**Product**
A benchtop X-Y fraction collector. It shares the outflow of a liquid chromatograph among the tubes of one rack, unattended.

**Who needs it and why**
University and small biochemistry labs order it from our catalogue and set it up themselves. Today someone changes tubes by hand, often overnight.

**What it must do**
- Fill 144 glass tubes, 12 x 75 mm, in one rack that seats one way round only.
- Accept the lab's own vessels, with tops 80 to 145 mm above the surface they stand on.
- Travel at 200 mm/s and reach the next tube within 0.5 s.
- Put the outlet within 2 mm of a tube's centre.
- Cut fractions by time or by counted drops. Flow between tubes goes to waste.
- Let splashes at the outlet be cleaned off without tools.

**Limits**
- At most 350 mm wide, 380 deep and 400 high; at most 9 kg with an empty rack.
- Rack floor carries 14 N of full tubes; the deck carries 80 N.
- Survives a 20 N lean on its outermost moving point.
- Where a moving part closes on a fixed one, 25 mm remains for a finger (ISO 13854), or the push stays below 25 N.

**Surroundings**
- 10 to 40 °C. Water, buffers and acetone, in the line at up to 2 bar and as splashes.
- Holds 200 ml of spill, away from the electrics.

**Connections**
- Tubing of 1/16 inch with 1/4-28 flat-bottomed fittings.
- 100 to 240 V, 50/60 Hz, at most 60 W.
- Ethernet, RS-232, and detector and pump signals.

**Business**
- 400 a year. Factory cost up to €1,000; tooling up to €80,000.
- We have a general machine, sheet-metal and assembly shop, with outside suppliers for castings, forgings, extrusions, plastics, rubber, springs, coatings and electronics.

# The design

**Tubes stand still, outlet moves**

I start with the tube field. At a pitch of 15.4 mm, twelve rows span 11 x 15.4 = 169.4 mm, and 12.5 mm holes leave 2.9 mm between them. With frames, the rack is 206 x 196 mm.

The first choice is what moves. Sliding the rack under a fixed outlet needs 206 + 169 = 375 mm of width, against 350 allowed, and it shakes full tubes. So the outlet moves. A bridge on two sides needs a 58 mm post beside each edge of a 228 mm tray: with 4 mm gaps that is 352 mm. A slimmer second post would fit, but it adds a second guide to be set parallel, and it closes the side from which the user reaches the tubes. I take one column on the left, a beam front to back on top of it, and an arm that reaches out to the right.

**An arm held at one end**

The 20 N lean at the arm's tip sets the structure. From the beam's guide to the tip is 289 mm, so the lean gives 5.8 N m, and with the head far out the arm's own 1.2 kg adds about 2. On a 15 mm ball rail that is 7.8 / 0.015 = 520 N on the ball rows, small for a guide rated in kilonewtons. One long block is enough. The rail is 280 mm long; 214 mm of travel plus the 58.8 mm block leaves 3.6 mm of rail at each end.

The arm must pass through a slot in the beam's cover, and I want that slot too low for a hand. It is 14 mm high, so the arm's root narrows to a neck 11 mm deep. After the channels for belt and leads, 31 mm of its width keeps the full depth, apart from two screw holes near mid-depth: 4.8 N m of lean and 1.4 of weight make 6.2 N m / 625 mm³, about 10 MPa, which 6061 hardly notices. Two places bend harder. The carriage plate, 51 mm wide and 6 thick at the block's seat, sees 7.8 N m / 306 mm³, about 25 MPa. The beam's 5 mm wall, if only the block's 59 mm of it helps, sees about 32. Screw and key holes raise these to about 33 and 42, against yields of about 240 and 170. The rail's M3 screws work hardest: over half the rail's width, 7.8 N m / 7.5 mm is 1040 N. If one screw took it all, it would see about 210 MPa, a third of the yield of 8.8 steel. The arm is a hollow 6063 extrusion, 52 x 35 mm. Its own slot faces down, so splashes stay out, and a 9 mm rail hangs inside.

For the drives I compare screws with belts. An 8 mm lead at 200 mm/s means 1500 rpm, where small steppers have little torque left. A 20-tooth pulley of 2 mm pitch moves 40 mm a turn, so 300 rpm does it. One full step is 0.2 mm, and a tube pitch is 77 whole steps.

Y moves about 1.5 kg. At 3 m/s² that takes 4.5 N plus drag. I expect some 30 N from the 0.36 N m motor at speed and full current; at the current that fingers allow it, about 30 x 20 / 56 = 11 N. X moves about 0.5 kg with a 0.125 N m motor, good for about 11 N. One pitch then takes about 0.15 s. The Y motor hangs inside the column; the X motor rides on the arm's root. Both axes share pulley, belt, idler, tensioner and home sensor. A 35 N spring sets each belt's tension before two screws lock the idler.

**Fingers**

At stall and full current, Y would pull 0.36 / 0.00637 = 56 N. That is over 25 N, and gaps alone don't cure it: for a finger pushed about 15 mm deep into the front of the slot, an ear of the arm's root stops only 15 mm short of the slot's end. The Y driver's circuit therefore limits the motor to 0.42 of its 1.2 A, and Y pulls 56 x 0.42 / 1.2 = 20 N. That is also less than the 32 N at which a stall would slacken one Y belt strand.

Where there is room, gaps spare a finger even that push. In front, the slot runs 26 mm past the arm at home. At the rear only 8 mm remains, and lengthening the beam for a finger would spend depth on nothing else. Instead I notch the rear cover and hang a 0.75 mm polypropylene flap over the notch. Pushed with 5 N from inside, it should bend out at least 20 mm, which makes 28. X pulls at most 0.125 / 0.00637 = 20 N, so the head may close to 2 mm from the beam.

**From line to tube**

A three-way valve sits in the head, just above the outlet, so little liquid lies between the switching point and the drop. Unpowered, it sends the flow to waste. Below it are a stainless drop former with a 1 mm bore and a glass splash tube, with an infrared beam across the glass to count drops. A knurled nut under the head releases the glass by hand.

Vessel heights differ by lab but change rarely, so a third motor isn't worth its cost. The head slides in an acetal holder over 95 mm, and a wing screw locks it: 0.3 N m on an M4 thread gives roughly 400 N. The screw pulls a nut inside the head against the front wall, so the case isn't crushed. The nut's neck lies in a cradle in the holder, and so the head can't drop out when the screw is removed.

A 24-way flat cable rolls between beam and arm. A six-way one rolls inside the arm at 17 mm radius, and another short one serves the head. 

**Making four hundred**

A die for the base alone could take most of the tooling money. Base and column are therefore sand cast in A356 and milled only where they mate. The deck is 4 mm with ribs 8 mm deep; if one rib with 60 mm of deck carried half of the 80 N over its 309 mm, the stress would be about 10 MPa spread evenly, or 21 at the middle; as-cast A356 yields at about 80. The beam is an extrusion with a 6 mm floor and a 5 mm wall, milled for rail and holes. Covers and trim are laser-cut sheet, folded where they need it.

I keep moulds for shapes that earn them: bezel, arm end cap, two head shells, tray, rack frame and a silicone drip pan. One frame mould serves both ends of the rack. The rack's plates are routed from polypropylene sheet, since a mould with 144 core pins would cost too much for 400 sets. Rails, motors, valve, fittings, screen and power supply are bought.

**Building and mending**

Column goes on base, beam on column, then the Y rail. The arm is built on the bench and screwed to the Y block through its carriage plate. Each belt is threaded open and clamped; the X belt is reached through a hatch in the arm's floor and two plugged holes in its front. Supply and main board are mounted on the bottom cover, which comes off with its rear panel. The head lifts out once the wing screw is removed and its cable is unplugged under a small cover.

**Check against the brief**

- Size: met. 313 mm wide (of 350), 335 deep with the wing screw at the front stop (of 380), 357 high with the head raised, or 367 with its line fittings (of 400).
- Mass: 7.5 kg by my estimate, to be weighed.
- Tubes and seating: met. All 144 lie within travel; a peg holds a reversed rack 5 mm high.
- Other vessels: met. The outlet goes down to 71 mm above the tray, and the holder passes at 161, so tops of 80 to 145 fit.
- Speed and step: enough force by calculation; to be tested at Y's limited current.
- Aim: to be tested. The play of tray (0.5), rack (0.3), plates (0.7) and tube (0.25) can add up to about 1.8 mm, which leaves little of the 2. The head's 0.2 in its holder takes that, before any error in homing, so the tray's sockets and the plates' holes must fit closer.
- Time, drop count, waste: provided; counting is to be tested.
- Cleaning: met for the splash glass. The drop former's tip stays 25 mm up the bore; if a swab doesn't clean it, the former must come out by hand too.
- Loads: lean and deck met by the stresses above. Full tubes bend the 6 mm rack floor at 14 N x 186 mm / 8 / 696 mm³ = 0.5 MPa, of polypropylene's 30 or so: met. It should sag about 0.4 mm, to be tested.
- Fingers: met on both axes at 20 N static, also for a finger deep in the front of the slot. The blow of the moving arm isn't worked out; if it exceeds 25 N, the axes must slow down near their ends. The front leaves 26 mm before its rubber bumper gives, only 1 over the limit; that and the flap are to be tested.
- Liquids in the line: the materials suit water, buffers and acetone; tightness at 2 bar is to be tested.
- Splashes: missed for acetone on the black paint, which it softens. Splashes there need wiping at once. Before release, the paint must change to a coating that passes a test with acetone. Acetone also attacks acrylic, ABS and polycarbonate and swells FKM, so bezel and flap are polypropylene, the trim is aluminium (its anodising isn't in the model yet), the end cap nylon, and the ring under the glass EPDM. Glue doesn't hold on polypropylene, but it does on the trim and on the end cap, which carries a stop pad; the screen's gasket is stuck to the screen, not to the bezel. Polypropylene is softer and shrinks more in the mould, and nylon swells a little in damp air, so the flap's bending and the fit of bezel and end cap need trials.
- Spill: the tray holds about 280 ml, or 265 around the rack's frames, of the 200 needed: met. The rear panel sits behind a sloping lintel and a seal; keeping liquid out is to be tested.
- Temperature and 60 W: to be tested. The X driver chip runs hottest; if it overheats at 40 °C, it needs a heat sink.
- Connections: met, with 1/4-28 unions, a 100 to 240 V supply, Ethernet and RS-232 sockets and a six-way signal socket.
- Cost: not costed. Quotes for parts, seven moulds, the casting patterns and the extrusion dies must be set against €1,000 and €80,000. Sand castings, routed plates, shared drive parts and the hand-set height serve it.

Some weak spots stay open. There is no encoder, so the machine must home again after any stall, and the controller must send the flow to waste meanwhile. The beam's slot has no seal and needs a brush strip. The head's lowest settings would strike this rack, so the head needs a stop that can be set for it. At the far right stop the outlet stands over the tray's rim, so the controller ends X's travel 10 mm before that stop. The outlet then stays 8 mm inside the rim and still reaches 12 mm past the last tubes. The model doesn't yet have the coating I call for in the check: it still has the paint that acetone softens.

design.py (build123d, millimetres) builds the pieces and their assembly, and ends with product, the parts list, where each made piece names the folder of its shop programs. Its other words: bodies: what moves as one, the first standing still; joins: how the copies of a body hold; joints: a tree, each at 0 in the pose drawn; after: joints that move first; holds_by: the pair that keeps a setting, or hand, or load; stops: copies that meet at the end of a range; couples: gears, screws, belts and cables; cables: drawn only; order: each copy with the way it comes from, and how far; show: about six seconds of the product at work; comes_out: pulls right out; in_place: wound, tied or threaded where it sits; limbs: a latch, tab or flap that bends as part of its piece; carries: the load of its use; yearly: how many are made in a year; spec: the ratings, loads, sizes and flows of such a product; aside: pushed off its place meanwhile; drives: what moves each axis; tools: tool points with their payload. Part 1 of 5:

FILE: design.py
"""Benchtop X-Y fraction collector for one rack of 144 tubes."""

import math
from functools import cache

from build123d import *


# ---------------------------------------------------------------- workshop standards
PITCH = {2.5: 0.45, 3: 0.5, 4: 0.7, 5: 0.8}
TAP_DRILL = {2.5: 2.05, 3: 2.5, 4: 3.3, 5: 4.2}
CLEAR = {2.5: 2.9, 3: 3.4, 4: 4.5, 5: 5.5}
SUNK = 2.24  # ISO 10642 head, in diameters
CLINCH_HOLE = 4.2  # self-clinching M3 nuts and standoffs
LEAD_IN = 0.3
TIGHT, SLIP, BEARING_FIT = -0.02, 0.02, -0.01  # reamed holes for dowels, and an N7 seat for bearings, from their nominal size
BOARD_T = 1.6
RIGHT, LEFT, BACK, FRONT, UP, DOWN = (1, 0, 0), (-1, 0, 0), (0, 1, 0), (0, -1, 0), (0, 0, 1), (0, 0, -1)


def grid(xs, ys, zs):
    return [(x, y, z) for x in xs for y in ys for z in zs]


def pair(middle, span):
    return middle - span / 2, middle + span / 2


def shifted(points, x=0, y=0, z=0):
    return [(a + x, b + y, c + z) for a, b, c in points]


def tan(degrees):
    return math.tan(math.radians(degrees))


def cos(degrees):
    return math.cos(math.radians(degrees))


# ---------------------------------------------------------------- base, in the product's frame
FOOT_D, FOOT_H, FOOT_SEAT = 16, 5, 3
PAN_T = 1  # bottom cover
RIM_Z, DECK_Z = FOOT_H + PAN_T, 52
BASE_W, BASE_D, BASE_CORNER, BASE_EDGE = 292, 323, 5, 2  # at the deck
BASE_SLOPE, CAST_DRAFT = 11, 1.5
BASE_WALL, BASE_END_WALL, DECK_T, CAST_FILLET = 4.5, 6.5, 4, 3  # sides; front and rear
CEILING_Z = DECK_Z - DECK_T
RIB_T, RIB_H = 3.5, 8
RIBS = [((74, 12), (74, 321)), ((190, 12), (190, 321)), ((2, 150), (74, 150)), ((74, 105), (190, 105)), ((74, 235), (190, 235)), ((190, 170), (290, 170))]
TRIM_T, TRIM_SUNK, TRIM_GAP = 2, 2.5, 2
TRIM_X, TRIM_LEDGE, TRIM_SWEEP, TRIM_BENDS = 50, 16.5, 50, (16, 20)  # the S-curve that bounds the trim
FRONT_FACE = Plane((0, 0, RIM_Z), RIGHT, (0, -1, tan(BASE_SLOPE)))
FRONT_H = (DECK_Z - RIM_Z) / cos(BASE_SLOPE)
PAN_BOSS_D = 11
FOOT_SPOTS = grid((9, BASE_W - 9), (14, BASE_D - 9), [RIM_Z])
PAN_SPOTS = [(6.5, 125, RIM_Z), (BASE_W - 6.5, 100, RIM_Z), (BASE_W - 6.5, 225, RIM_Z), (BASE_W / 2, 12, RIM_Z)]
PAN_THREAD = 9
# The rear panel laps the wall from inside, on a milled land with a seal, so that a spill runs past it
PANEL_X, PANEL_TOP, PANEL_LAND_Y, PANEL_SEAL_T, PANEL_SQUEEZE = (78, 269), 45, 319, 1, 0.2
PANEL_FACE = PANEL_LAND_Y - PANEL_SEAL_T + PANEL_SQUEEZE
PANEL_Y = PANEL_FACE - PAN_T  # its inner face
PANEL_LAND, PANEL_LAND_TOP = (7, 14, 6.5), PANEL_TOP + 1  # past the panel's ends, depth, corner
PANEL_SPOTS = grid((83, 186, 264), [PANEL_Y], [39])
PORTAL_X, PORTAL_Z, DRIP_SLOPE = (88, 192, 259), (33, 40.5), 15  # the wall's opening, higher over the inlet; its lintel falls outward to a drip edge
PAN_INSET, PAN_BEND_R = 1, 1
INLET_X, INLET_Z, INLET_CUT, INLET_SCREWS = 226, 23, (44, 27), 54  # IEC 60320 C14 module
INLET_SPOTS = grid(pair(INLET_X, INLET_SCREWS), [PANEL_Y], [INLET_Z])
SUPPLY_AT, SUPPLY_SIZE, SUPPLY_SCREWS = (235, 165), (82, 99, 30), 55
SUPPLY_SPOTS = grid([SUPPLY_AT[0]], pair(SUPPLY_AT[1], SUPPLY_SCREWS), [FOOT_H])
VENT_SIZE, VENT_SPOTS = (3, 30), grid(range(105, 176, 10), (150, 190), [FOOT_H])
EARTH_AT = (268, 256, FOOT_H)
RING_LUG_T, LOCK_T, EARTH_NUT_H, EARTH_STUD_L, LUG_REACH = 0.8, 0.5, 3.2, 12, 14
BOND_AT = (268, 285, CEILING_Z - 10)  # earth boss under the deck
MAIN_SIZE, MAIN_STANDOFF = (112, 100), 8
MAIN_AT = (140, PANEL_Y - 1 - MAIN_SIZE[1] / 2, FOOT_H + MAIN_STANDOFF)
MAIN_HOLES = [*grid((-51, 51), (-45, 42), [0]), (-2, 24, 0)]
MAIN_SPOTS = shifted(MAIN_HOLES, *MAIN_AT[:2], FOOT_H)

# ---------------------------------------------------------------- column: x from its middle, z from its foot
TOWER_X = 31  # middle of column and beam
COLUMN_W, COLUMN_Y, COLUMN_CORNER, COLUMN_WALL, COLUMN_DRAFT = 58, (162, 320), 5, 4, 1
COLUMN_Z, BEAM_Z = DECK_Z + 0.5, 232
COLUMN_H = BEAM_Z - COLUMN_Z
COLUMN_BOLTS = grid((-20, 20), (178, 252), [0])
COLUMN_DOWELS = [(-20, 186, 0), (20, 244, 0)]
COLUMN_PADS, COLUMN_PAD_X, COLUMN_PAD_L, COLUMN_PAD_H = (181, 249), 14.5, 19, 18
COLUMN_THREAD, DOWEL_D, DOWEL_L, DOWEL_DEPTH = 12, 4, 12, 7.5
BOLT_BOSS_D, BOLT_BOSS_Z = 13, CEILING_Z - 5.5
WAY_Y, WAY_D = 215, 36  # harness hole in the deck

# ---------------------------------------------------------------- belt drives, alike on both axes, all
BELT_PITCH, BELT_W, BELT_SPAN, PULLEY_TEETH = 2, 6, 250, 20  # 2GT profile, cut 540 long from the roll
PITCH_R = PULLEY_TEETH * BELT_PITCH / (2 * math.pi)
BELT_BACK, BELT_TOOTH, TOOTH_R = 0.63, 0.75, 0.55
LAND_R = PITCH_R - 0.254
BACK_R = LAND_R + BELT_BACK
PULLEY_D, PULLEY_HUB, PULLEY_TRACK, PULLEY_L = 16, 7.5, 7, 16
SHAFT_D, SHAFT_L, SHAFT_FLAT, PILOT_D, PILOT_H, COLLAR_H = 5, 24, 2, 22, 2, 0.5
PILOT_BORE, PILOT_HOLE = PILOT_D + 0.05, PILOT_D + 0.3  # bored; cut by laser
SPACER_D, SPACER_L, SPACER_BORE = 8, 3, SHAFT_D + 0.1
PULLEY_Z = PILOT_H + COLLAR_H + SPACER_L  # from the motor's face
BELT_Z = PULLEY_Z + PULLEY_HUB + PULLEY_TRACK / 2
Y_MOTOR, X_MOTOR = (42.3, 38, 31), (35.2, 28, 26)  # NEMA 17 and NEMA 14: square, length, holes
IDLER_D, IDLER_FLANGE, IDLER_W, IDLER_TRACK, IDLER_LIP = 10.7, 15, 8, 6.6, 6.2
BEARING_BORE, BEARING_D, BEARING_W, BEARING_RING = 3, 7, 3, 4.3  # 683-ZZ
BEARING_Z = -4  # lower bearing, from the belt's middle
SHIM_D, SHIM_T, SHIM_BORE = 4.2, 1, 3.1
# The idler's bracket slides on two lock screws, with its spring on the belt's middle line; x from the axle, away from the motor.
SLIDER_X, SLIDER_W, SLIDER_H, LOCK_XS, TAKE_UP = (-50, 6), 10, 5.5, (-7, -46), 4
# 35 N; less the bracket's friction that is 16 N in each Y strand and 13 N in each X strand, over half of what each drive pulls
SPRING_D, SPRING_WIRE, SPRING_COILS, SPRING_FITTED, SPRING_FREE = 4.5, 0.9, 21, 24, 30
SPRING_POCKET_X, SPRING_POCKET_W, SPRING_POCKET_H, SPRING_POCKET_R = (-37.5, -10.5), 4.8, 4.7, 1
SPRING_END = SPRING_POCKET_X[1] - SPRING_POCKET_R + math.sqrt(SPRING_POCKET_R**2 - (SPRING_POCKET_R - (SPRING_POCKET_W - SPRING_D) / 2)**2)  # the coil seats in the pocket's corners
PIN_D, PIN_L, ABUTMENT_L = 3, 8, 10
ABUTMENT_X = SPRING_END - SPRING_FITTED - PIN_D / 2
CLAMP_L, CLAMP_T, CLAMP_Y, CLAMP_GRIP, CLAMP_GROOVE = 16, 6, (-3.5, 12.5), 0.6, 1.2  # four teeth of each belt end lie in its grooves, 0.7 MPa of shear at 20 N
CLAMP_FOOT, CLAMP_THREAD = (0, CLAMP_Y[1], CLAMP_T / 2), 7.5
CLAMP_SCREW_SPAN, CLAMP_SCREW_Y = 9, 7.5
CLAMP_HOLES = grid(pair(0, CLAMP_SCREW_SPAN), [CLAMP_SCREW_Y], [0])
CLAMP_GROOVES = range(1 - CLAMP_L // 2, CLAMP_L // 2, BELT_PITCH)
KEEPER_W, KEEPER_T = 8.6, 1  # one for each end of the X belt; it stands on the carriage's ear, and so cannot turn
FORK_SIZE, FORK_GAP = (16, 13.4, 4.5), (8, 6)
FORK_HOLES = grid([4], (-4, 4), [0])
FLAG_X, FLAG_W, FLAG_T, FLAG_SPAN = (-9.5, 8.5), 5, 1, 5.5
BUMPER_D, BUMPER_H, BUMPER_BUSH, BUMPER_STRETCH, PAD_D, PAD_H = 12, 24, (6, 25), 0.2, 8, 3
WIDE_STRAP, NARROW_STRAP = (12.5, 20, 7), (7, 13, 6)  # ribbon clamps for Y and X: the ribbon's width, the screws' span, the depth
STRAP_T, STRAP_RECESS, FOAM_T, RIBBON_T = 3, 1.5, 2, 0.3
# MGN15H and MGN9C ball guides: rail width, height, length, hole pitch, counterbore depth; block width, length, face, gap, holes
Y_GUIDE = dict(rail=(15, 10, 280), pitch=40, sunk=4.5, block=(32, 58.8), face=16, gap=4, holes=(25, 25), thread=4)
X_GUIDE = dict(rail=(9, 6.5, 228), pitch=20, sunk=3.5, block=(20, 28.9), face=10, gap=2, holes=(10, 15), thread=3)


def rail_holes(guide):
    count = guide["rail"][2] // guide["pitch"]
    return [(k - (count - 1) / 2) * guide["pitch"] for k in range(count)]


# ---------------------------------------------------------------- beam: x from its middle, z from its underside
BEAM_W, BEAM_H, BEAM_END = 70, 122, 322.5
BEAM_FLOOR, BEAM_WALL, BEAM_LIP, BEAM_CORNER = 6, 5, 3, 3
HOOD_T, HOOD_R, HOOD_SKIRT = 1.5, 1.5, 15
SLOT_Z, SLOT_FROM = (34, 48), 24  # the arm's slot in the right side: it leaves a finger 26 ahead of the arm at home, and runs out through the rear cover
WALL_X = BEAM_WALL - BEAM_W / 2
WALL_TOP = BEAM_H - 4
Y_SEAT_X, Y_PAD_W, Y_PAD_FROM, SHOULDER = WALL_X + 3, 21, 30, 1
Y_LIMITS, ARM_Y = (76, 290), 105  # the arm's middle, at the stops and as it stands
ARM_X, ARM_Z, ARM_H, GUIDE_DROP = 72, 247, 35, 45
Y_RAIL_Z = ARM_Z + ARM_H / 2 + GUIDE_DROP - BEAM_Z
Y_BLOCK_LEAD = 6  # the block runs ahead of the arm's middle
Y_RAIL_Y = sum(Y_LIMITS) / 2 - Y_BLOCK_LEAD
Y_RAIL_SPOTS = [(Y_SEAT_X, Y_RAIL_Y + s, Y_RAIL_Z) for s in rail_holes(Y_GUIDE)]
BUMPER_Z, BUMPER_NOTCH = 54, 6  # the carriage plate meets the bumpers below the guide, the rear one in a notch
RAIL_THREAD = 5.8
PLATE_T, PLATE_SEAT = 7, 1
PLATE_FACE = Y_SEAT_X + Y_GUIDE["face"] - PLATE_SEAT + PLATE_T
Y_MOTOR_AT = (PLATE_FACE + BACK_R, 291)
Y_MOTOR_SPOTS = grid(pair(Y_MOTOR_AT[0], Y_MOTOR[2]), pair(Y_MOTOR_AT[1], Y_MOTOR[2]), [BEAM_FLOOR])
HEAD_BORE, HEAD_SUNK = 6, 3.2  # counterbore for an M3 cap screw
Y_SLIDER = Pos(Y_MOTOR_AT[0], Y_MOTOR_AT[1] - BELT_SPAN, BEAM_FLOOR) * Rot(0, 0, -90)
Y_FORK = Pos(-13.5, 33, BEAM_FLOOR) * Rot(0, 0, 90)
RIBBON_X, RIBBON_SLOT = 17, (15, 8)
STRAP_Y = 197
BEAM_STRAP_SPOTS = grid(pair(RIBBON_X, WIDE_STRAP[1]), [STRAP_Y], [BEAM_FLOOR])
HARNESS_X, HARNESS_SLOT = -21, (8, 34)
MOUNT_W, MOUNT_T, CABLE_TIE_W, CABLE_TIE_T, BUNDLE_D = 12.5, 3, 2.5, 1, 5.6
MOUNT_SPOTS = grid([WALL_X], (185, 120, 55), [BEAM_FLOOR + 9])  # ties hold the display's harness and the fork's lead to the wall, out of the carriage's way
BUNDLE_SPOTS = shifted(MOUNT_SPOTS, x=MOUNT_T + BUNDLE_D / 2)
HOOD_SPOTS = grid([-BEAM_W / 2], (55, 175, 295), [BEAM_H - 10])
END_SPOTS = [(-22, BEAM_END, BEAM_FLOOR / 2), (24, BEAM_END, BEAM_FLOOR / 2), ((Y_SEAT_X - BEAM_W / 2) / 2, BEAM_END, Y_RAIL_Z + 6.5)]
CHIN_AT = (0, 15, 0)  # a screw's head under the nose backs the bezel's lower rim
HOOD_TAB, HOOD_TAB_AT = (16, 20), (25, BEAM_END, END_SPOTS[2][2])
# Nothing rigid stands behind the arm's root: the rear cover is notched as far as a finger in the slot can point. A thin flap laps the notch from outside,
# so that it keeps a finger from the belt, but opens to the 25 of ISO 13854 under 5 N from within
ESCAPE_X, ESCAPE_Z, FLAP_T, FLAP_LAP = -24, (17, 72), 0.75, 8
REAR_SPOTS, FLAP_SPOTS = END_SPOTS[:2], [END_SPOTS[2], HOOD_TAB_AT]

# ---------------------------------------------------------------- display pod: on its face, from the top edge's middle
POD_TILT, POD_TOP = 17, (22.5, 356)
POD_FACE, POD_L, POD_CHIN, POD_DEPTH, POD_WALL, POD_CORNER, POD_EDGE = 93, 125, 30, 7, 2, 5, 2.5
MOULD_DRAFT = 1
WINDOW, WINDOW_Y, WINDOW_BEVEL, WINDOW_LAND = (34, 65), -54, 4, 0.6
SCREEN, GASKET_T, GASKET_SQUEEZE = (44, 74, 6), 2, 0.65
TOUCH_AREA, GASKET_MARGIN = (31, 61), 3.5  # the gasket bears on the module's dead border, so far outside the live film
SCREEN_Z = -POD_WALL - GASKET_T + GASKET_SQUEEZE
BRACKET_Z, BRACKET_T, BRACKET_R, BRACKET_L = SCREEN_Z - SCREEN[2], 1.5, 1.5, 72
BRACKET_TAB, BRACKET_REACH = 12, 16
POD_BOSS_D, POD_PILOT, POD_SCREW_HOLE = 5, 1.8, 2.5
POD_SPOTS = grid((-25.5, 25.5), pair(WINDOW_Y, 36), [BRACKET_Z])
BRACKET_SPOTS = grid([WALL_X], pair(WINDOW_Y, BRACKET_L - BRACKET_TAB), [BRACKET_Z - 11])
TAIL_SLOT, TAIL_Y = (18, 4), WINDOW_Y - 31
DISPLAY_SIZE, DISPLAY_STANDOFF = (40, 52), 6
DISPLAY_AT = (2, WINDOW_Y, BRACKET_Z - DISPLAY_STANDOFF)
DISPLAY_HOLES = grid((-15.5, 15.5), (-21.5, 21.5), [0])
DISPLAY_SPOTS = shifted(DISPLAY_HOLES, *DISPLAY_AT[:2], BRACKET_Z)
POD = Pos(TOWER_X, *POD_TOP) * Rot(90 - POD_TILT, 0, 0)
BEAM = Pos(TOWER_X, 0, BEAM_Z)


def carried(place, points):
    return [tuple((place * Pos(*p)).position) for p in points]


def pod_side(depth, run=POD_L + 10):
    """The pod's face and chin from the side, so far behind them: (y, z) on the pod."""
    knee = -POD_FACE + depth * tan(POD_CHIN / 2)
    return [(10, -depth), (knee, -depth), (-run, -depth - (run + knee) * tan(POD_CHIN))]


def nose_y(z):
    """Where the beam ends behind the pod, at a height on the beam."""
    top, knee, foot = NOSE
    far = top if z > knee[2] else foot
    return knee[1] + (far[1] - knee[1]) * (z - knee[2]) / (far[2] - knee[2])


NOSE = carried(BEAM.inverse() * POD, [(0, y, z) for y, z in pod_side(POD_DEPTH + 0.1)])
KNEE_Z = NOSE[1][2]
BEAM_BRACKET_SPOTS = carried(BEAM.inverse() * POD, BRACKET_SPOTS)

# ---------------------------------------------------------------- arm: x from the root of its tube, y from its middle, z from its underside
ARM = Pos(ARM_X, ARM_Y, ARM_Z)
ARM_L, ARM_W, ARM_CORNER = 229, 52, 2.5
ARM_WALL, ARM_SKIN = 2.5, 3  # sides; roof and floor
PORTS, PORT_BOSS, PORT_THREAD = grid([0], (-21.5, 21.5), (4.5, 27)), 7.4, 13
X_RAIL_Y, X_SEAT_Z, X_RIB, ARM_SLOT_W = 7, 24.5, (1, 12.3), 11
X_TRAVEL, HEAD_X = 194, 65  # between the stops; the carriage's middle as it stands
CARRIAGE_L, CARRIAGE_NOSE = 29, 4
X_LIMITS = (PAD_H + CARRIAGE_L / 2, PAD_H + CARRIAGE_L / 2 + X_TRAVEL)
X_RAIL_X = sum(X_LIMITS) / 2
X_RAIL_SPOTS = [(X_RAIL_X + s, X_RAIL_Y, X_SEAT_Z) for s in rail_holes(X_GUIDE)]
X_BELT_Y, X_BELT_Z, X_MOTOR_X = -9, 27, -27.5
X_MOTOR_Z = X_BELT_Z + BELT_Z
X_SLIDER = Pos(X_MOTOR_X + BELT_SPAN, X_BELT_Y, ARM_SKIN)
POST_D, POST_L = 8, X_BELT_Z + BEARING_Z - SHIM_T - SLIDER_H - ARM_SKIN
X_FORK = Pos(3, ARM_W / 2 - ARM_WALL, 15.5) * Rot(90, 0, 0)
PAD_SPOTS = [(0, -7.5, 15), (0, X_RAIL_Y, 14.5)]  # they meet the carriage's ear and its nose, clear of the block
HATCH_X, HATCH_Y, HATCH_R, HATCH_PLAY = (22, 168), (-24, X_RAIL_Y - ARM_SLOT_W / 2), 3.2, 0.2  # the floor opens here for belt and ribbon
HATCH_SPOTS = grid((32, 115, 158), [-20.6], [0])
HATCH_STRAP_AT = (121, -9, ARM_SKIN)
HATCH_STRAP_SPOTS = shifted(grid(pair(0, NARROW_STRAP[1]), [0], [0]), *HATCH_STRAP_AT)
KEY_SLOT_AT, KEY_SLOT = (190, X_RAIL_Y), (6.4, 20.4)  # a key reaches the block screws here
CAP_L, CAP_WALL, CAP_EDGE, CAP_SPIGOT = 6, 2, 1.5, 2
CAP_SCREW, CAP_BOSS_D, CAP_BORE, CAP_SEAT = (0, X_RAIL_Y, 29.5), 9.5, 6.2, 2.5
CAP_LUGS, CAP_LUG = grid([0], pair(0, ARM_W - 2 * ARM_WALL - 1.7), [19.5]), (1.5, 6)  # they lie above the carriage and its flag, and leave the stop pad its stroke
LABEL_SIZE, LABEL_X, LABEL_T = (73, 34), 186, 0.2
# the arm's root and the Y carriage plate, all
ROOT_X = TOWER_X + PLATE_FACE - ARM_X
FLANGE_T, NECK_L = 4, 6.5
ROOT_Z, NECK_Z = 16, (20.5, 31.5)
MOTOR_PLATE_T, EAR_W, EAR_SPAN, EAR_L = 2, 12, 46, 10
ROOT_TOP = X_MOTOR_Z - MOTOR_PLATE_T
EAR_SPOTS = grid([X_MOTOR_X], pair(X_BELT_Y, EAR_SPAN), [ROOT_TOP])
X_MOTOR_SPOTS = grid(pair(X_MOTOR_X, X_MOTOR[2]), pair(X_BELT_Y, X_MOTOR[2]), [ROOT_TOP])
CHANNEL_Z, CHANNEL_R = 22.5, 2.2
WELL_AT, WELL = (X_MOTOR_X + 2, X_BELT_Y), (23, 19)  # open below; its wall leads the belt's end round the pulley
CHANNELS = [(X_MOTOR_X, X_BELT_Y, 16), (-20, 15, 5)]  # from x, at y, width: for the belt, for the leads
ROOT_DOWELS = [(ROOT_X, 12, 21), (ROOT_X, -13, 30.5)]
ROOT_STRAP_SPOTS = grid(pair(TOWER_X + RIBBON_X - ARM_X, WIDE_STRAP[1]), [6], [ROOT_Z])
PLATE_Y, PLATE_TOP, TAIL_Z, Y_CLAMP_Y = (-25, 26), 103, -8, -17
Y_BLOCK_Z, Y_BELT_Z = BEAM_Z + Y_RAIL_Z - ARM_Z, BEAM_Z + BELT_Z - ARM_Z
Y_BLOCK_SPOTS = grid([ROOT_X], pair(-Y_BLOCK_LEAD, Y_GUIDE["holes"][0]), pair(Y_BLOCK_Z, Y_GUIDE["holes"][1]))
Y_CLAMP = Location(Plane((ROOT_X, Y_CLAMP_Y, Y_BELT_Z), BACK, RIGHT))
KEY_HOLES, KEY_HOLE_D = [(WALL_X, y, z) for _, y, z in carried(BEAM.inverse() * ARM * Y_CLAMP, CLAMP_HOLES)], 7  # the clamp's screws go in through the beam's wall
BUMPER_SPOTS = grid([WALL_X], (Y_LIMITS[0] + PLATE_Y[0] - BUMPER_D / 2, Y_LIMITS[1] + PLATE_Y[1] - BUMPER_NOTCH + BUMPER_D / 2), [BUMPER_Z])
NOTCH_D = BUMPER_D + 2
NOTCH_AT = (ROOT_X, PLATE_Y[1] - BUMPER_NOTCH + NOTCH_D / 2, BEAM_Z + BUMPER_Z - ARM_Z)
Y_FLAG = Location(Plane((ROOT_X - PLATE_T, -21.5, TAIL_Z + 3), BACK, LEFT))
ARM_BOARD_SIZE, BOARD_SPACER = (50, 24), 3
ARM_BOARD = Location(Plane((ROOT_X + BOARD_SPACER, 0.5, PLATE_TOP - ARM_BOARD_SIZE[1] / 2), BACK, RIGHT))
ARM_BOARD_HOLES = grid((-20.5, 20.5), [7], [0])

# ---------------------------------------------------------------- X carriage and holder: the arm's frame, x from the carriage's middle
CARRIAGE = ARM * Pos(HEAD_X, 0, 0)
X_BLOCK_Z, CARRIAGE_T = X_SEAT_Z - X_GUIDE["face"], 3.5
CARRIAGE_Z = X_BLOCK_Z - CARRIAGE_T
CARRIAGE_Y, FLAG_EAR = (-4.4, 18.4), (3.5, 23)
X_BLOCK_SPOTS = grid(pair(0, X_GUIDE["holes"][0]), pair(X_RAIL_Y, X_GUIDE["holes"][1]), [CARRIAGE_Z])
X_CLAMP = Location(Plane(((CLAMP_L - CARRIAGE_L) / 2, X_BELT_Y - BACK_R, X_BELT_Z), RIGHT, BACK))
X_KEY_HOLES = [(HEAD_X + x, -ARM_W / 2, z) for x, _, z in carried(X_CLAMP, CLAMP_HOLES)]  # the keepers' screws go in through the arm's front wall, behind the head
X_KEY_HOLE_D, PLUG_HEAD, PLUG_L, PLUG_GRIP = 6.5, (8, 0.8), 3.5, 0.2  # soft plugs close these holes
EAR_Y, LUG_Y, LUG_T, LUG_TOP = -17, X_BELT_Y - BACK_R + CLAMP_T, 5, 19  # the belt clamp stands on an ear, against a lug
X_FLAG = Pos(6.5, 20.2, X_BLOCK_Z)
FLAG_HOLES = [(0, 0, 0), (FLAG_SPAN, 0, 0)]
HOLDER_W, HOLDER_Z, HOLDER_BACK, HOLDER_FRONT, HOLDER_EDGE = 43, (-32, -2.5), 15, 7.5, 1  # tubes of 160 on the tray pass under it
BLADE_X, BLADE_T, BLADE_SUNK, BLADE_THREAD, WASHER_T = (-11.5, CARRIAGE_L / 2), 6, 4, 10, 0.5
BLADE_Z = HOLDER_Z[1] - BLADE_SUNK
BLADE_SPOTS = grid((-8, 8), [X_RAIL_Y], [BLADE_Z])
BLADE_STRAP_AT = (5, X_RAIL_Y + BLADE_T / 2, 7)
BLADE_STRAP_SPOTS = shifted(grid(pair(0, NARROW_STRAP[1]), [0], [0]), *BLADE_STRAP_AT)
HOLLOW_W, HOLLOW_Y, HOLLOW_R, HOLLOW_Z, HOLDER_ROOF = 35, (-25, 13), 5.5, -17, 9  # the room for the holder board, and the roof over the screws
SCREW_WELL, RIBBON_WAY, TAIL_WAY = (26, 11), (10, 3.2), (5.4, -17, -9.5)  # the last for the head's ribbon: width, rear end, top
TAIL_CHASE = (12, 1.5)  # that ribbon lies in a chase of the guide while the head goes in from above: width, depth
HOLDER_BOARD_SIZE, HOLDER_BOARD_HOLES = (33, 25), grid((-12, 12), [1.5], [0])
HOLDER_BOARD = Location(Plane((0, -3.5, HOLLOW_Z), RIGHT, DOWN))
BOARD_PILLAR, BOARD_PILLAR_THREAD, HOLDER_COVER_T, HOLDER_COVER_PLAY = (10, 8), 8, 1, 0.2  # the pillar's length and its stud
WING_Z, PINHOLE_Z, PINHOLE_D = -13.5, -25.5, 2
WING_SPAN, WING_HUB, WING_T, WING_H, WING_STUD = 29, 12, 4.5, 9, 15  # the stud ends short of the valve plate, also with the disc springs flat
# The wing screw draws a nut in the head against the head's wall and the holder's: 400 N at 0.3 N m, 3.5 MPa on the shell. Two disc springs take up creep
WING_WASHER_T, DISC_SPRINGS_H, CLAMP_NUT, CLAMP_NUT_T, NUT_PLAY = 1, 1.6, (18, 12.5), 4, 0.3
# The nut's neck passes the head's slot and lies by its flats in a cradle in the holder's wall: with the screw out, it stays in line with the hole and still ends the head's travel
NUT_NECK_D, NUT_NECK_FLATS, NUT_NECK_L, CRADLE_PLAY, CRADLE_DEPTH, CRADLE_R = 8, 6, 4.5, 0.05, 3.8, 1.6

# ---------------------------------------------------------------- drop head: y from the outlet's plane, z from its underside
HEAD_W, HEAD_H, HEAD_FRONT, HEAD_BACK, HEAD_WALL, HEAD_PLAY = 39, 132, 17, 18, 2, 0.4
HEAD_TOP_R, HEAD_FOOT_R, HEAD_EDGE, HEAD_BROW = 6, 2.8, 2.5, (9, 18)
HEAD_SLOT_W, HEAD_SLOT_Z = 8.6, (5, 108)
POINTER_W, POINTER_Z, POINTER_DEPTH = 4.5, (2.8, 7), 0.4  # the mark over the outlet, by which it is lined up with a tube
LEAD_SLOT_X, LEAD_SLOT_W, LEAD_SLOT_Z, LANE_X = 1, 2, (4.5, 108.5), -3.5  # the ribbon passes the back on edge, and rolls on the wall beside the slot
OUTLET_X, OUTLET_REACH, HEAD_Z = 8, 47, -73
HEAD = CARRIAGE * Pos(0, -OUTLET_REACH, HEAD_Z)
GUIDE_Y = (-OUTLET_REACH - HEAD_FRONT, HEAD_BACK + HEAD_PLAY - OUTLET_REACH)  # the holder's opening
HOLDER_FACE = GUIDE_Y[0] - HOLDER_FRONT
LIFT = (HEAD_Z + HEAD_SLOT_Z[1] - WING_Z - NUT_NECK_D / 2, WING_Z - NUT_NECK_D / 2 - HEAD_Z - HEAD_SLOT_Z[0])  # down and up, until the slot meets the nut's neck
VALVE_PLATE_T, VALVE_PLATE = 2, (34, 2.8, 110)  # thickness; width, foot, top
VALVE_Y = HEAD_WALL - HEAD_FRONT + CLAMP_NUT_T + NUT_PLAY + VALVE_PLATE_T
SHELL_SCREWS, SHELL_PEG_D, SHELL_PEG_Y, SHELL_BOSS_D = [(-12, 9), (12, 100)], 5, -6, 8
SHELL_SEAT, HEAD_RIB, SHELL_PEG_HOLE = 1.6, 1.2, SHELL_PEG_D + 0.2
VALVE_W, VALVE_D, VALVE_Z, COIL = 33, 18, (38, 56), (12.5, 17, 34)
VALVE_SCREWS = [(-12, 42), (12, 52.5)]
UNF_D, UNF_PITCH, UNF_DEPTH = 6.35, 25.4 / 28, 7  # 1/4-28 UNF flat-bottomed ports
LINE_XS, LINE_D, LINE_BORE = (-1, -11.5), 1.6, 0.8  # inlet and waste, 1/16 inch tubing
FITTING_D, FITTING_H = 8, 9
UNION_D, UNION_L, UNION_FLATS, UNION_SEAT = 9.5, 22, (7, 2.4), 9.7
UNION_Z, UNION_PLATE, UNION_PLATE_T = HEAD_H - UNION_L / 2, (34, -9.5, 15.3), 2  # the plate forks the unions' flats: width, front, back
GROOVE_PLAY = 0.35  # for the sensor board and the union plate
LINE_Z = (VALVE_Z[1] - UNF_DEPTH, HEAD_H - UNION_L + UNF_DEPTH)
FORMER_FLANGE, FORMER_SPIGOT, FORMER_TIP = (12, 8), (7.8, 2), (3.6, 4)  # diameter, length
FORMER_BORE, FORMER_FLATS, FORMER_RING, FORMER_RECESS = 1, (10, 4.3), (2, 1), 0.75  # it holds 16 microlitres; an O-ring in its end seals on the port's floor
GLASS_D, GLASS_WALL, GLASS_L = 10, 1, 24
GLASS_Z = VALVE_Z[0] - FORMER_FLANGE[1] - GLASS_L
SLEEVE_D, SLEEVE_NECK, SLEEVE_Z, SLEEVE_BORE, SLEEVE_THREAD = 17, 15, (-1.5, 12), 10.3, 9
SLEEVE_FLAT, SLEEVE_KEY = 7.6, (7.75, 7)  # a rib of the back shell at (y, z) keeps the sleeve from turning
NUT_D, NUT_H, NUT_THREAD, NUT_PITCH, NUT_BORE = 21.5, 3, 12, 1, 7
NUT_FLUTES, FLUTE_D, FLUTE_DEPTH = 12, 3.6, 0.8
NUT_Z = SLEEVE_Z[0] - 0.3  # its rim stands clear, so that the nut sets the O-ring's squeeze
RING_BORE, RING_CORD = 7.5, 1.5
NUT_TOP = GLASS_Z - 0.8 * RING_CORD
# A pan under the valve roofs the sensor board, seals on the shells' sides and leads any leak out by its spout
DRIP_W, DRIP_Y, DRIP_Z, DRIP_WALL, DRIP_COLLAR, DRIP_STRETCH = 35.2, (VALVE_Y - 0.1, 13.5), (29, 36), 1, 4.3, 0.4
DRIP_SKIRT = 4.1  # its collar runs on below it, and shades the top of the glass
SPOUT_AT, SPOUT_D, SPOUT_PLAY = (-5, -5.5), 5, 0.6
SENSOR_SIZE, SENSOR_AT = (34.4, 21), (0, 2, 23.6)  # its parts hang below it
SENSOR_HOLE = GLASS_D + 0.8
# The board lies between the side walls, two stops on the back wall and the valve plate, within 0.2 of its place without the glass
SENSOR_STOP_SPAN, SENSOR_STOP_H, SENSOR_STOP_Y = 28, 4, SENSOR_AT[1] + SENSOR_SIZE[1] / 2 + 0.1
# A black shroud on the board encloses the glass, the emitter and the receiver, which see each other through two slits
OPTO_REACH, OPTO_TURN, OPTO_POCKET, OPTO_DEPTH, SLIT_W, SLIT_DEPTH = 7.6, -45, (2.4, 5.5), 8.4, 1.7, 6.5
SHROUD_H, SHROUD_BORE, SHROUD_MOUTH, SHROUD_WALL, SHROUD_RAMP = 9.8, GLASS_D + 0.5, GLASS_D + 1.8, 0.9, 1  # it stands 0.2 over the sleeve
SHROUD_X, SHROUD_Y, SHROUD_STEPS, SHROUD_R = (-12, 8.6), 8.4, (-3, -6.4), 1.7  # from the glass, on the board's axes; it steps round the ribbon's socket
SHROUD_SCREW, SHROUD_PEG_AT, SHROUD_PEG, SHROUD_PEG_HOLE = (-9.3, 0, 0), (5.8, 5.8, 0), (2, 1.5), 2.1

# ---------------------------------------------------------------- tray and rack: from the rack's middle, on the tray's floor
PLACES, TUBE_PITCH, TUBE_D, TUBE_L, TUBE_WALL = 12, 15.4, 12, 75, 0.8
TUBE_HOLE, TUBE_SEAT = TUBE_D + 0.5, 6
TRAY_W, TRAY_X, TRAY_H, TRAY_WALL, TRAY_FLARE, TRAY_CORNER = 228, -6.5, 8, 2, 12, 6
TRAY_Y = (-107, 117)  # it reaches under the outlet at the rear stop
RACK_AT = (184.5, 131.5, DECK_Z + TRAY_WALL)
RACK = Pos(*RACK_AT)
RACK_W, RACK_L, RACK_H, RACK_WALL, RACK_DRAFT = 206, 196, 88, 2, 0.6
POST_W, POST_DEPTH, SILL_H, SILL_R = 10, 18, 20, 10
RAIL_H, RAIL_LEDGE, RAIL_PORT_Z, RAIL_PORT, RAIL_WEB, RAIL_Z = 15, 3, 10.5, 2.3, 3, 27
RAIL_L = RACK_L - 2 * POST_DEPTH
RECESS_W, RECESS_Z = 6.2, (31.5, 81.5)
FRAME_HOLE = 3.2
FRAME_SPOTS = grid(pair(0, RACK_W - POST_W), [POST_DEPTH - RACK_WALL], (RAIL_Z + RAIL_PORT_Z, RACK_H - RAIL_PORT_Z))
SHELF_SIZE, SHELF_T, SHELF_TONGUE, SHELF_PLAY, PILLAR_L = (185.4, 188), 3, 7, 0.2, 12  # the tubes stand 10 above the top plate, to be gripped
FLOOR_T, INDEX_CUT = 6, 5  # the bottom plate sags 0.4 under full tubes; a clipped corner of the top plate marks the first tube
SHELF_RELIEF = 2.1  # the cutter's way beside each tongue, whose ends stop on the frames
LOW_SHELF_Z, MID_SHELF_Z = RAIL_Z + RAIL_LEDGE, RACK_H - RAIL_LEDGE - SHELF_T - SHELF_PLAY
TOP_SHELF_Z = MID_SHELF_Z + SHELF_T + PILLAR_L
PLACE_LINES = [(k - (PLACES - 1) / 2) * TUBE_PITCH for k in range(PLACES)]
TUBE_SPOTS = grid(PLACE_LINES, PLACE_LINES, [0])
PILLAR_SPOTS = grid(pair(0, 10 * TUBE_PITCH), pair(0, 10 * TUBE_PITCH), [0])
TUBE_Z = LOW_SHELF_Z + FLOOR_T - TUBE_D / 2 + math.sqrt(TUBE_D**2 - TUBE_SEAT**2) / 2
LOCATOR_D, LOCATOR_H, LOCATOR_LEAD, SOCKET_D = 10, 4, 0.8, 11
LOCATOR_SPOTS = grid((-80, 80), pair(0, RAIL_L - SOCKET_D - 2 * TRAY_WALL - 0.6), [-TRAY_WALL])
# Ramps lead the rack home: ribs beside its frames, and cones over the locators inside its sills
TRAY_KEY_X, TRAY_KEY_T, TRAY_KEY_Z, TRAY_RAMP = (RACK_W / 2 + 0.3, RACK_W / 2 + 4.4), 1.6, (3, 10), 3.5
TRAY_CONE_Z, TRAY_CONE_TIP = (LOCATOR_H + 0.4, 12), 5
# Turned round, the rack stands 5 high with its peg on a boss of the tray
PEG_AT, PEG_L, PEG_BOSS = (-3 * TUBE_PITCH, 3 * TUBE_PITCH, 0), 25, (14, 10)
PEG_BOSS_AT = (-PEG_AT[0], -PEG_AT[1], 0)

# ---------------------------------------------------------------- sockets on the boards, all
# kind: width, depth, height
SOCKET_SIZES = {"PH3": (10, 5, 8), "PH4": (12, 5, 8), "PH2 side": (8, 7.6, 5.5), "PH3 side": (10, 7.6, 5.5), "PH4 side": (12, 7.6, 5.5), "PH8 side": (20, 7.6, 5.5),
                "VH2": (7.9, 13.4, 8.5), "FFC6": (11.9, 5.4, 2.6), "FFC14": (19.9, 5.4, 2.6), "FFC24": (16.1, 5.6, 2),
                "RJ45": (16, 21.3, 13.5), "DE9": (30.8, 10.5, 12.5), "MC6": (24.3, 9.2, 7.3)}
# piece: kind, x, y, turn; at no turn the mouth looks toward -y
MAIN_SOCKETS = {"Power socket": ("VH2", 47, -30, 90), "Network socket": ("RJ45", -35, 41.5, 180), "Serial socket": ("DE9", -2, 45.5, 180),
                "Signal socket": ("MC6", 31, 46.5, 180), "Y motor socket": ("PH4 side", -50, -30, -90), "Y home socket": ("PH3 side", -50, -16, -90),
                "Display socket": ("PH8 side", -50, 2, -90), "Ribbon socket": ("FFC24", -51, 25, -90)}
ARM_SOCKETS = {"Arm ribbon socket": ("FFC24", 12, -8.5, 0), "Head ribbon socket": ("FFC6", -12, -7.5, 0), "X motor socket": ("PH4", -7.5, 6, 0), "X home socket": ("PH3", 8, 6, 0)}
DISPLAY_SOCKETS = {"Harness socket": ("PH8 side", -13.5, 0, -90), "Screen socket": ("FFC14", 0, 21, 180)}
HOLDER_SOCKETS = {"Holder ribbon socket": ("FFC6", BLADE_STRAP_AT[0], -9, 0), "Head socket": ("FFC6", LEAD_SLOT_X, 9, 180)}
SENSOR_SOCKETS = {"Sensor socket": ("FFC6", 0.7, -7.5, 0), "Valve socket": ("PH2 side", -11.5, -3, 180)}
BOARD_SOCKETS = {"Main": MAIN_SOCKETS, "Arm": ARM_SOCKETS, "Display": DISPLAY_SOCKETS, "Holder": HOLDER_SOCKETS, "Sensor": SENSOR_SOCKETS}
DE9_SHELL, DE9_SCREWS = (17, 8.4, 6), 25  # IEC 60807 nine-pin D socket
MC_PLUG_H, MC_PLUG_PLAY = 11.1, 2  # the body of the screw plug MC 1,5/6-ST-3,81 passes the panel, and seats on its header's face
SOCKET_PEGS = {"RJ45": [(11.4, 0.25, 3.25), (15.5, 3.3, 1.6)], "DE9": [(DE9_SCREWS, 0.15, 3.2)], "VH2": [(3.96, 8.2, 1.7)]}  # pairs of holes: span, y, diameter


# ================================================================ features
def seats(points, way):
    """Places whose -z runs that way: for a hole, or for the screw in it."""
    return [Location(Plane(p, z_dir=-Vector(way))) for p in points]


def outline(corners):
    """A sketch through corners (x, y) or (x, y, radius)."""
    with BuildSketch() as sketch:
        Polygon(*[c[:2] for c in corners], align=None)
        for x, y, radius in (c for c in corners if len(c) > 2 and c[2]):
            fillet(sketch.vertices().sort_by_distance((x, y, 0))[0], radius)
    return sketch.sketch


def frame(xs, ys, radius=0):
    """The corners of a rectangle."""
    return [(xs[0], ys[0], radius), (xs[1], ys[0], radius), (xs[1], ys[1], radius), (xs[0], ys[1], radius)]


def prism(plane, corners, amount, **more):
    extrude(plane * outline(corners), amount, **more)


def turned(profile, at=Location(), **more):
    """A body of revolution about z through (radius, z) corners."""
    revolve(at * (Plane.XZ * outline(profile)), Axis(at.position, Plane(at).z_dir), **more)


def block(xs, ys, zs, mode=Mode.ADD):
    with Locations((xs[0], ys[0], zs[0])):
        Box(xs[1] - xs[0], ys[1] - ys[0], zs[1] - zs[0], align=Align.MIN, mode=mode)


def pegs(points, way, d, length, draft=0, mode=Mode.ADD):
    """Round bosses from these points on; draft narrows them as they go."""
    with Locations(*seats(points, way)):
        if draft:
            Cone(d / 2 - length * tan(draft), d / 2, length, align=(Align.CENTER, Align.CENTER, Align.MAX), mode=mode)
        else:
            Cylinder(d / 2, length, align=(Align.CENTER, Align.CENTER, Align.MAX), mode=mode)


def holes(points, way, d, depth, draft=0):
    pegs(points, way, d, depth, draft, Mode.SUBTRACT)


def countersinks(points, way, d):
    with Locations(*seats(points, way)):
        Cone(0, d / 2, d / 2, align=(Align.CENTER, Align.CENTER, Align.MAX), mode=Mode.SUBTRACT)


def reamed(points, way, d, depth):
    holes(points, way, d, depth)
    countersinks(points, way, d + 2 * LEAD_IN)


def drill_depth(size, depth):
    return depth + 1.7 * PITCH[size]


def tapped(points, way, size, depth):
    """Blind threads, with the tap drill's hole beyond them."""
    holes(points, way, size, depth)
    holes(points, way, TAP_DRILL[size], drill_depth(size, depth))


def slots(plane, points, size, depth):
    """Round-ended slots, size (x, y), cut down from the plane."""
    with BuildSketch(plane) as sketch:
        with Locations(*[p[:2] for p in points]):
            SlotOverall(max(size), min(size), rotation=90 * (size[1] > size[0]))
    extrude(sketch.sketch, -depth, mode=Mode.SUBTRACT)


def bend(plane, centre, radius, thickness, quadrant, length):
    """A right-angled bend of sheet about centre, in the quadrant (+-1, +-1) of the plane."""
    with BuildSketch(plane) as sketch:
        with Locations(centre):
            Circle(radius + thickness)
            Circle(radius, mode=Mode.SUBTRACT)
            Rectangle(radius + thickness, radius + thickness, align=tuple(Align.MIN if q > 0 else Align.MAX for q in quadrant), mode=Mode.INTERSECT)
    extrude(sketch.sketch, length)


def ring(outside, bore, length, chamfer_by=0):
    with BuildPart() as part:
        pegs([(0, 0, 0)], UP, outside, length)
        if chamfer_by:
            chamfer(part.edges().filter_by(GeomType.CIRCLE), chamfer_by)
        holes([(0, 0, 0)], UP, bore, length)
    return part.part


def across(y):
    """The plane at that y, with x and z as its axes; it looks toward -y."""
    return Plane.XZ.offset(-y)


# ================================================================ base
def base_outline(z, wall=0, ends=0):
    grow = (DECK_Z - z) * tan(CAST_DRAFT)
    return frame((wall - grow, BASE_W + grow - wall), ((z - RIM_Z) * tan(BASE_SLOPE) + ends, BASE_D + grow - ends), BASE_CORNER)


def portal(foot):
    """The opening in the rear wall at the panel's land, (x, z) from that level up and over."""
    (left, step, right), (low, high) = PORTAL_X, PORTAL_Z
    return [(right + (high - foot) * tan(CAST_DRAFT), foot), (right, high, CAST_FILLET), (step, high, CAST_FILLET), (step - 1, low, CAST_FILLET), (left, low, CAST_FILLET), (left - (low - foot) * tan(CAST_DRAFT), foot)]


def trim_curve(inset):
    """The trim's recess on the sloping front, or the trim within it."""
    top = FRONT_H + 0.6
    low = TRIM_LEDGE + inset
    x_at = lambda v: TRIM_X + (top - v) / tan(TRIM_SWEEP) + inset / cos(90 - TRIM_SWEEP)
    if inset:
        return [(x_at(top - 1.6), top - 1.6, 0.8), (x_at(low), low, TRIM_BENDS[1] - inset), (BASE_W - 1, low, 1), (BASE_W - 1, top - 1.6, 1)]
    return [(TRIM_X - 15, top + 5), (TRIM_X - 15, top), (TRIM_X, top, TRIM_BENDS[0]), (x_at(low), low, TRIM_BENDS[1]), (BASE_W + 5, low), (BASE_W + 5, top + 5)]


def flared(half, z, edge=1):
    """Half the section of a rib or boss that hangs from the deck down to z."""
    root = half + (CEILING_Z - z) * tan(CAST_DRAFT)
    return [(half, z, edge), (root, CEILING_Z + 0.2, CAST_FILLET), (root + CAST_FILLET + 0.5, CEILING_Z + 0.2), (root + CAST_FILLET + 0.5, CEILING_Z + 1)]


def column_outline(inset=0):
    half, (front, rear) = COLUMN_W / 2 - inset, (COLUMN_Y[0] + inset, COLUMN_Y[1] - inset)
    lean, radius = half * tan(COLUMN_DRAFT), CAST_FILLET if inset else COLUMN_CORNER
    return [(0, front), (half, front + lean, radius), (half, rear - lean, radius), (0, rear), (-half, rear - lean, radius), (-half, front + lean, radius)]


BASE_BOLTS = shifted(COLUMN_BOLTS, TOWER_X, 0, BOLT_BOSS_Z)
BASE_DOWELS = shifted(COLUMN_DOWELS, TOWER_X, 0, COLUMN_Z)
BASE_LOCATORS = shifted(LOCATOR_SPOTS, *RACK_AT)
LOCATOR_THREAD, BOND_THREAD = 7, 8
PANEL_RECESS = frame((PANEL_X[0] - PANEL_LAND[0], PANEL_X[1] + PANEL_LAND[0]), (PANEL_LAND_Y - PANEL_LAND[1], PANEL_LAND_Y), PANEL_LAND[2])
PANEL_SCREWS = [(x, BASE_D + (DECK_Z - z) * tan(CAST_DRAFT), z) for x, _, z in PANEL_SPOTS]


@cache
def base_room(stock=0):
    """The room under the deck, with the opening for the rear panel; so much stock is left on the faces that are milled."""
    foot = RIM_Z - stock - 1
    high = CEILING_Z + 1 - foot
    wide = PAN_BOSS_D / 2 + (CEILING_Z + 1 - RIM_Z) * tan(CAST_DRAFT)  # a boss at the ceiling
    with BuildPart() as part:
        loft([Plane.XY.offset(z) * outline(base_outline(z, BASE_WALL, BASE_END_WALL)) for z in (foot, CEILING_Z)])
        fillet(part.edges().group_by(Axis.Z)[-1], CAST_FILLET)
        for x, y, _ in FOOT_SPOTS + PAN_SPOTS:  # each boss runs into its wall or corner
            xs, ys = ((-10 if v < 20 else v - wide, size + 10 if v > size - 20 else v + wide) for v, size in ((x, BASE_W), (y, BASE_D)))
            prism(Plane.XY.offset(CEILING_Z + 1), frame(xs, ys, wide - 1), high + 1, dir=DOWN, taper=CAST_DRAFT, mode=Mode.SUBTRACT)
        for start, end in RIBS:
            run = Vector(*end) - Vector(*start)
            half = flared(RIB_T / 2, CEILING_Z - RIB_H)
            prism(Plane((*start, 0), Vector(UP).cross(run), run), half + [(-c[0], *c[1:]) for c in half[::-1]], run.length, mode=Mode.SUBTRACT)
        bosses = [(BASE_BOLTS, BOLT_BOSS_D, BOLT_BOSS_Z, stock), (BASE_LOCATORS, 10, CEILING_Z - 7, 0), ([BOND_AT], 10, BOND_AT[2], stock)]
        for points, d, z, more in bosses:
            for x, y, _ in points:
                turned([(0, z - more), *flared(d / 2 - more * tan(CAST_DRAFT), z - more, 0), (0, CEILING_Z + 1)], Pos(x, y, 0), mode=Mode.SUBTRACT)
        prism(across(PANEL_LAND_Y), portal(0), 6.5, dir=(0, 1, -tan(DRIP_SLOPE)), both=True)
    return part.part

@cache
def base_body(stock=0):
    """The base's outside, with the trim's recess and a pad for the column."""
    with BuildPart() as part:
        loft([Plane.XY.offset(z) * outline(base_outline(z)) for z in (RIM_Z - stock, DECK_Z)])
        fillet(part.edges().group_by(Axis.Z)[-1], BASE_EDGE)
        prism(FRONT_FACE.offset(1), trim_curve(0), -1 - TRIM_SUNK, mode=Mode.SUBTRACT)
        prism(Plane((TOWER_X, 0, DECK_Z - 1)), frame(pair(0, COLUMN_W - 0.4), pair(sum(COLUMN_Y) / 2, COLUMN_Y[1] - COLUMN_Y[0] - 1), COLUMN_CORNER), COLUMN_Z - DECK_Z + 1 + stock, taper=CAST_DRAFT)
    return part.part


def make_base():
    with BuildPart() as part:
        add(base_body())
        add(base_room(), mode=Mode.SUBTRACT)
        prism(Plane.XY, PANEL_RECESS, PANEL_LAND_TOP, mode=Mode.SUBTRACT)
        holes(PANEL_SCREWS, FRONT, CLEAR[3], BASE_END_WALL)
        countersinks(shifted(PANEL_SCREWS, y=LEAD_IN), FRONT, 3 * SUNK + 2 * LEAD_IN)
        tapped(FOOT_SPOTS + PAN_SPOTS, UP, 3, PAN_THREAD)
        tapped([BOND_AT], UP, 4, BOND_THREAD)
        holes(BASE_BOLTS, UP, CLEAR[5], COLUMN_Z - BOLT_BOSS_Z)
        reamed(BASE_DOWELS, DOWN, DOWEL_D + SLIP, COLUMN_Z - BOLT_BOSS_Z)
        tapped(BASE_LOCATORS, DOWN, 3, LOCATOR_THREAD)
        holes([(TOWER_X, WAY_Y, COLUMN_Z)], DOWN, WAY_D, COLUMN_Z - CEILING_Z)
    return part.part


def make_trim():
    with BuildPart() as part:
        prism(Plane.XY, trim_curve(TRIM_GAP), TRIM_T)
    return part.part


def panel_windows():
    """The rear panel's openings: x, z, width, height."""
    top = MAIN_AT[2] + BOARD_T
    found = [(INLET_X, INLET_Z, *INLET_CUT)]
    for kind, x, _, turn in MAIN_SOCKETS.values():
        width, _, height = SOCKET_SIZES[kind]
        if kind == "MC6":
            found.append((MAIN_AT[0] + x, top + MC_PLUG_H / 2, width + 1, MC_PLUG_H + MC_PLUG_PLAY))
        elif turn == 180:
            found.append((MAIN_AT[0] + x, top + height / 2, *((DE9_SCREWS + 6.5, DE9_SHELL[1] + 2) if kind == "DE9" else (width + 1, height + 1))))
    return found


PAN_BEND_Y = PANEL_Y - PAN_BEND_R
PAN_RELIEF, PAN_REAR = 2, BASE_D - PAN_INSET
PAN_CORNERS = [(PAN_INSET, 2, 4), (BASE_W - PAN_INSET, 2, 4), (BASE_W - PAN_INSET, PAN_REAR, 4), (PANEL_X[1] + PAN_RELIEF, PAN_REAR), (PANEL_X[1] + PAN_RELIEF, PAN_BEND_Y - 1.5),
               (PANEL_X[1], PAN_BEND_Y - 1.5), (PANEL_X[1], PAN_BEND_Y), (PANEL_X[0], PAN_BEND_Y), (PANEL_X[0], PAN_BEND_Y - 1.5), (PANEL_X[0] - PAN_RELIEF, PAN_BEND_Y - 1.5),
               (PANEL_X[0] - PAN_RELIEF, PAN_REAR), (PAN_INSET, PAN_REAR, 4)]
PANEL_FOOT = RIM_Z + PAN_BEND_R
PANEL = [(PANEL_X[1], PANEL_FOOT), (PANEL_X[1], PANEL_TOP, 2), (PANEL_X[0], PANEL_TOP, 2), (PANEL_X[0], PANEL_FOOT)]


def make_bottom_cover():
    with BuildPart() as part:
        prism(Plane.XY.offset(FOOT_H), PAN_CORNERS, PAN_T)
        bend(Plane.YZ.offset(PANEL_X[0]), (PAN_BEND_Y, PANEL_FOOT), PAN_BEND_R, PAN_T, (1, -1), PANEL_X[1] - PANEL_X[0])
        prism(across(PANEL_FACE), PANEL, PAN_T)
        for x, z, width, height in panel_windows():
            prism(across(PANEL_FACE), frame(pair(x, width), pair(z, height), 0.5), PAN_T, mode=Mode.SUBTRACT)
        holes(INLET_SPOTS + PANEL_SPOTS, BACK, CLINCH_HOLE, PAN_T)
        holes(shifted(FOOT_SPOTS + PAN_SPOTS, z=-PAN_T) + SUPPLY_SPOTS, UP, CLEAR[3], PAN_T)
        holes(MAIN_SPOTS, UP, CLINCH_HOLE, PAN_T)
        holes([EARTH_AT], UP, 4, PAN_T)
        slots(Plane.XY.offset(RIM_Z), VENT_SPOTS, VENT_SIZE, PAN_T)
    return part.part


PANEL_SEAL = PANEL + portal(PANEL_FOOT)[::-1]
PANEL_SEAL_HOLES = [(x, z, 0) for x, _, z in PANEL_SPOTS]


def make_panel_seal():
    with BuildPart() as part:
        prism(Plane.XY, PANEL_SEAL, PANEL_SEAL_T)
        holes(PANEL_SEAL_HOLES, UP, CLEAR[3], PANEL_SEAL_T)
    return part.part


def make_locator():
    with BuildPart() as part:
        turned([(0, 0), (LOCATOR_D / 2, 0), (LOCATOR_D / 2, LOCATOR_H - LOCATOR_LEAD), (LOCATOR_D / 2 - LOCATOR_LEAD, LOCATOR_H), (0, LOCATOR_H)])
        holes([(0, 0, 0)], UP, CLEAR[3], LOCATOR_H)
        countersinks([(0, 0, LOCATOR_H)], DOWN, 3 * SUNK)
    return part.part


# ================================================================ column
@cache
def column_core(reach=0):
    """The room inside the column, running so far past its ends; bolt pads stand in it at both ends."""
    side = COLUMN_W / 2 - COLUMN_WALL + 1
    with BuildPart() as part:
        prism(Plane.XY.offset(-reach), column_outline(COLUMN_WALL), COLUMN_H + 2 * reach)
        for y in COLUMN_PADS:
            for way in (1, -1):
                for end, inward in ((0, 1), (COLUMN_H, -1)):
                    rows = [(COLUMN_PAD_X, COLUMN_PAD_L, COLUMN_PAD_H), (side, COLUMN_PAD_L + 5, COLUMN_PAD_H + 10)]
                    loft([Plane.YZ.offset(way * x) * outline(frame(pair(y, length), sorted((end - inward * (reach + 5), end + inward * height)), CAST_FILLET)) for x, length, height in rows], mode=Mode.SUBTRACT)
        sides = part.faces().filter_by(Axis.X).filter_by(lambda face: abs(face.center().X) > COLUMN_PAD_X + 1)
        fillet([edge for face in sides for edge in face.edges() if 1 < edge.center().Z < COLUMN_H - 1 and edge.length < 2 * COLUMN_PAD_H + reach], 2)
    return part.part


def make_column():
    with BuildPart() as part:
        prism(Plane.XY, column_outline(), COLUMN_H)
        add(column_core(1), mode=Mode.SUBTRACT)
        for z, way in ((0, UP), (COLUMN_H, DOWN)):
            tapped(shifted(COLUMN_BOLTS, z=z), way, 5, COLUMN_THREAD)
            reamed(shifted(COLUMN_DOWELS, z=z), way, DOWEL_D + TIGHT, DOWEL_DEPTH)
    return part.part


# ================================================================ beam
def beam_section():
    """The extrusion: floor, lip, and the wall with its rail pad and a step for the cover."""
    half, (low, high), step = BEAM_W / 2, pair(Y_RAIL_Z, Y_PAD_W), BEAM_H - HOOD_SKIRT - 0.3
    pad = Y_SEAT_X + SHOULDER
    return [(-half, 0, BEAM_CORNER), (half, 0, BEAM_CORNER), (half, SLOT_Z[0], 0.5), (half - BEAM_LIP, SLOT_Z[0], 0.5), (half - BEAM_LIP, BEAM_FLOOR, 0.8), (WALL_X, BEAM_FLOOR, 2),
            (WALL_X, low, 0.8), (pad, low, 0.5), (pad, high, 0.5), (WALL_X, high, 0.8), (WALL_X, WALL_TOP, 1), (HOOD_T - half, WALL_TOP, 1), (HOOD_T - half, step), (-half, step, 0.5)]


NOSE_CUT = [(nose_y(-5), -5), (nose_y(KNEE_Z), KNEE_Z), (nose_y(BEAM_H + 5), BEAM_H + 5), (-20, BEAM_H + 5), (-20, -5)]
SLIDER_SPOTS = grid((*LOCK_XS, ABUTMENT_X), [0], [0])
*Y_LOCKS, Y_ABUTMENT = carried(Y_SLIDER, SLIDER_SPOTS)
Y_FORK_SPOTS = carried(Y_FORK, FORK_HOLES)
LOCK_SLOT = CLEAR[3] + TAKE_UP
Y_SEAT_Z, PAD_RELIEF_Z = (Y_RAIL_Z - Y_GUIDE["rail"][0] / 2, Y_RAIL_Z + Y_PAD_W / 2 + 1), pair(Y_RAIL_Z, Y_PAD_W + 4)
END_THREAD = 8
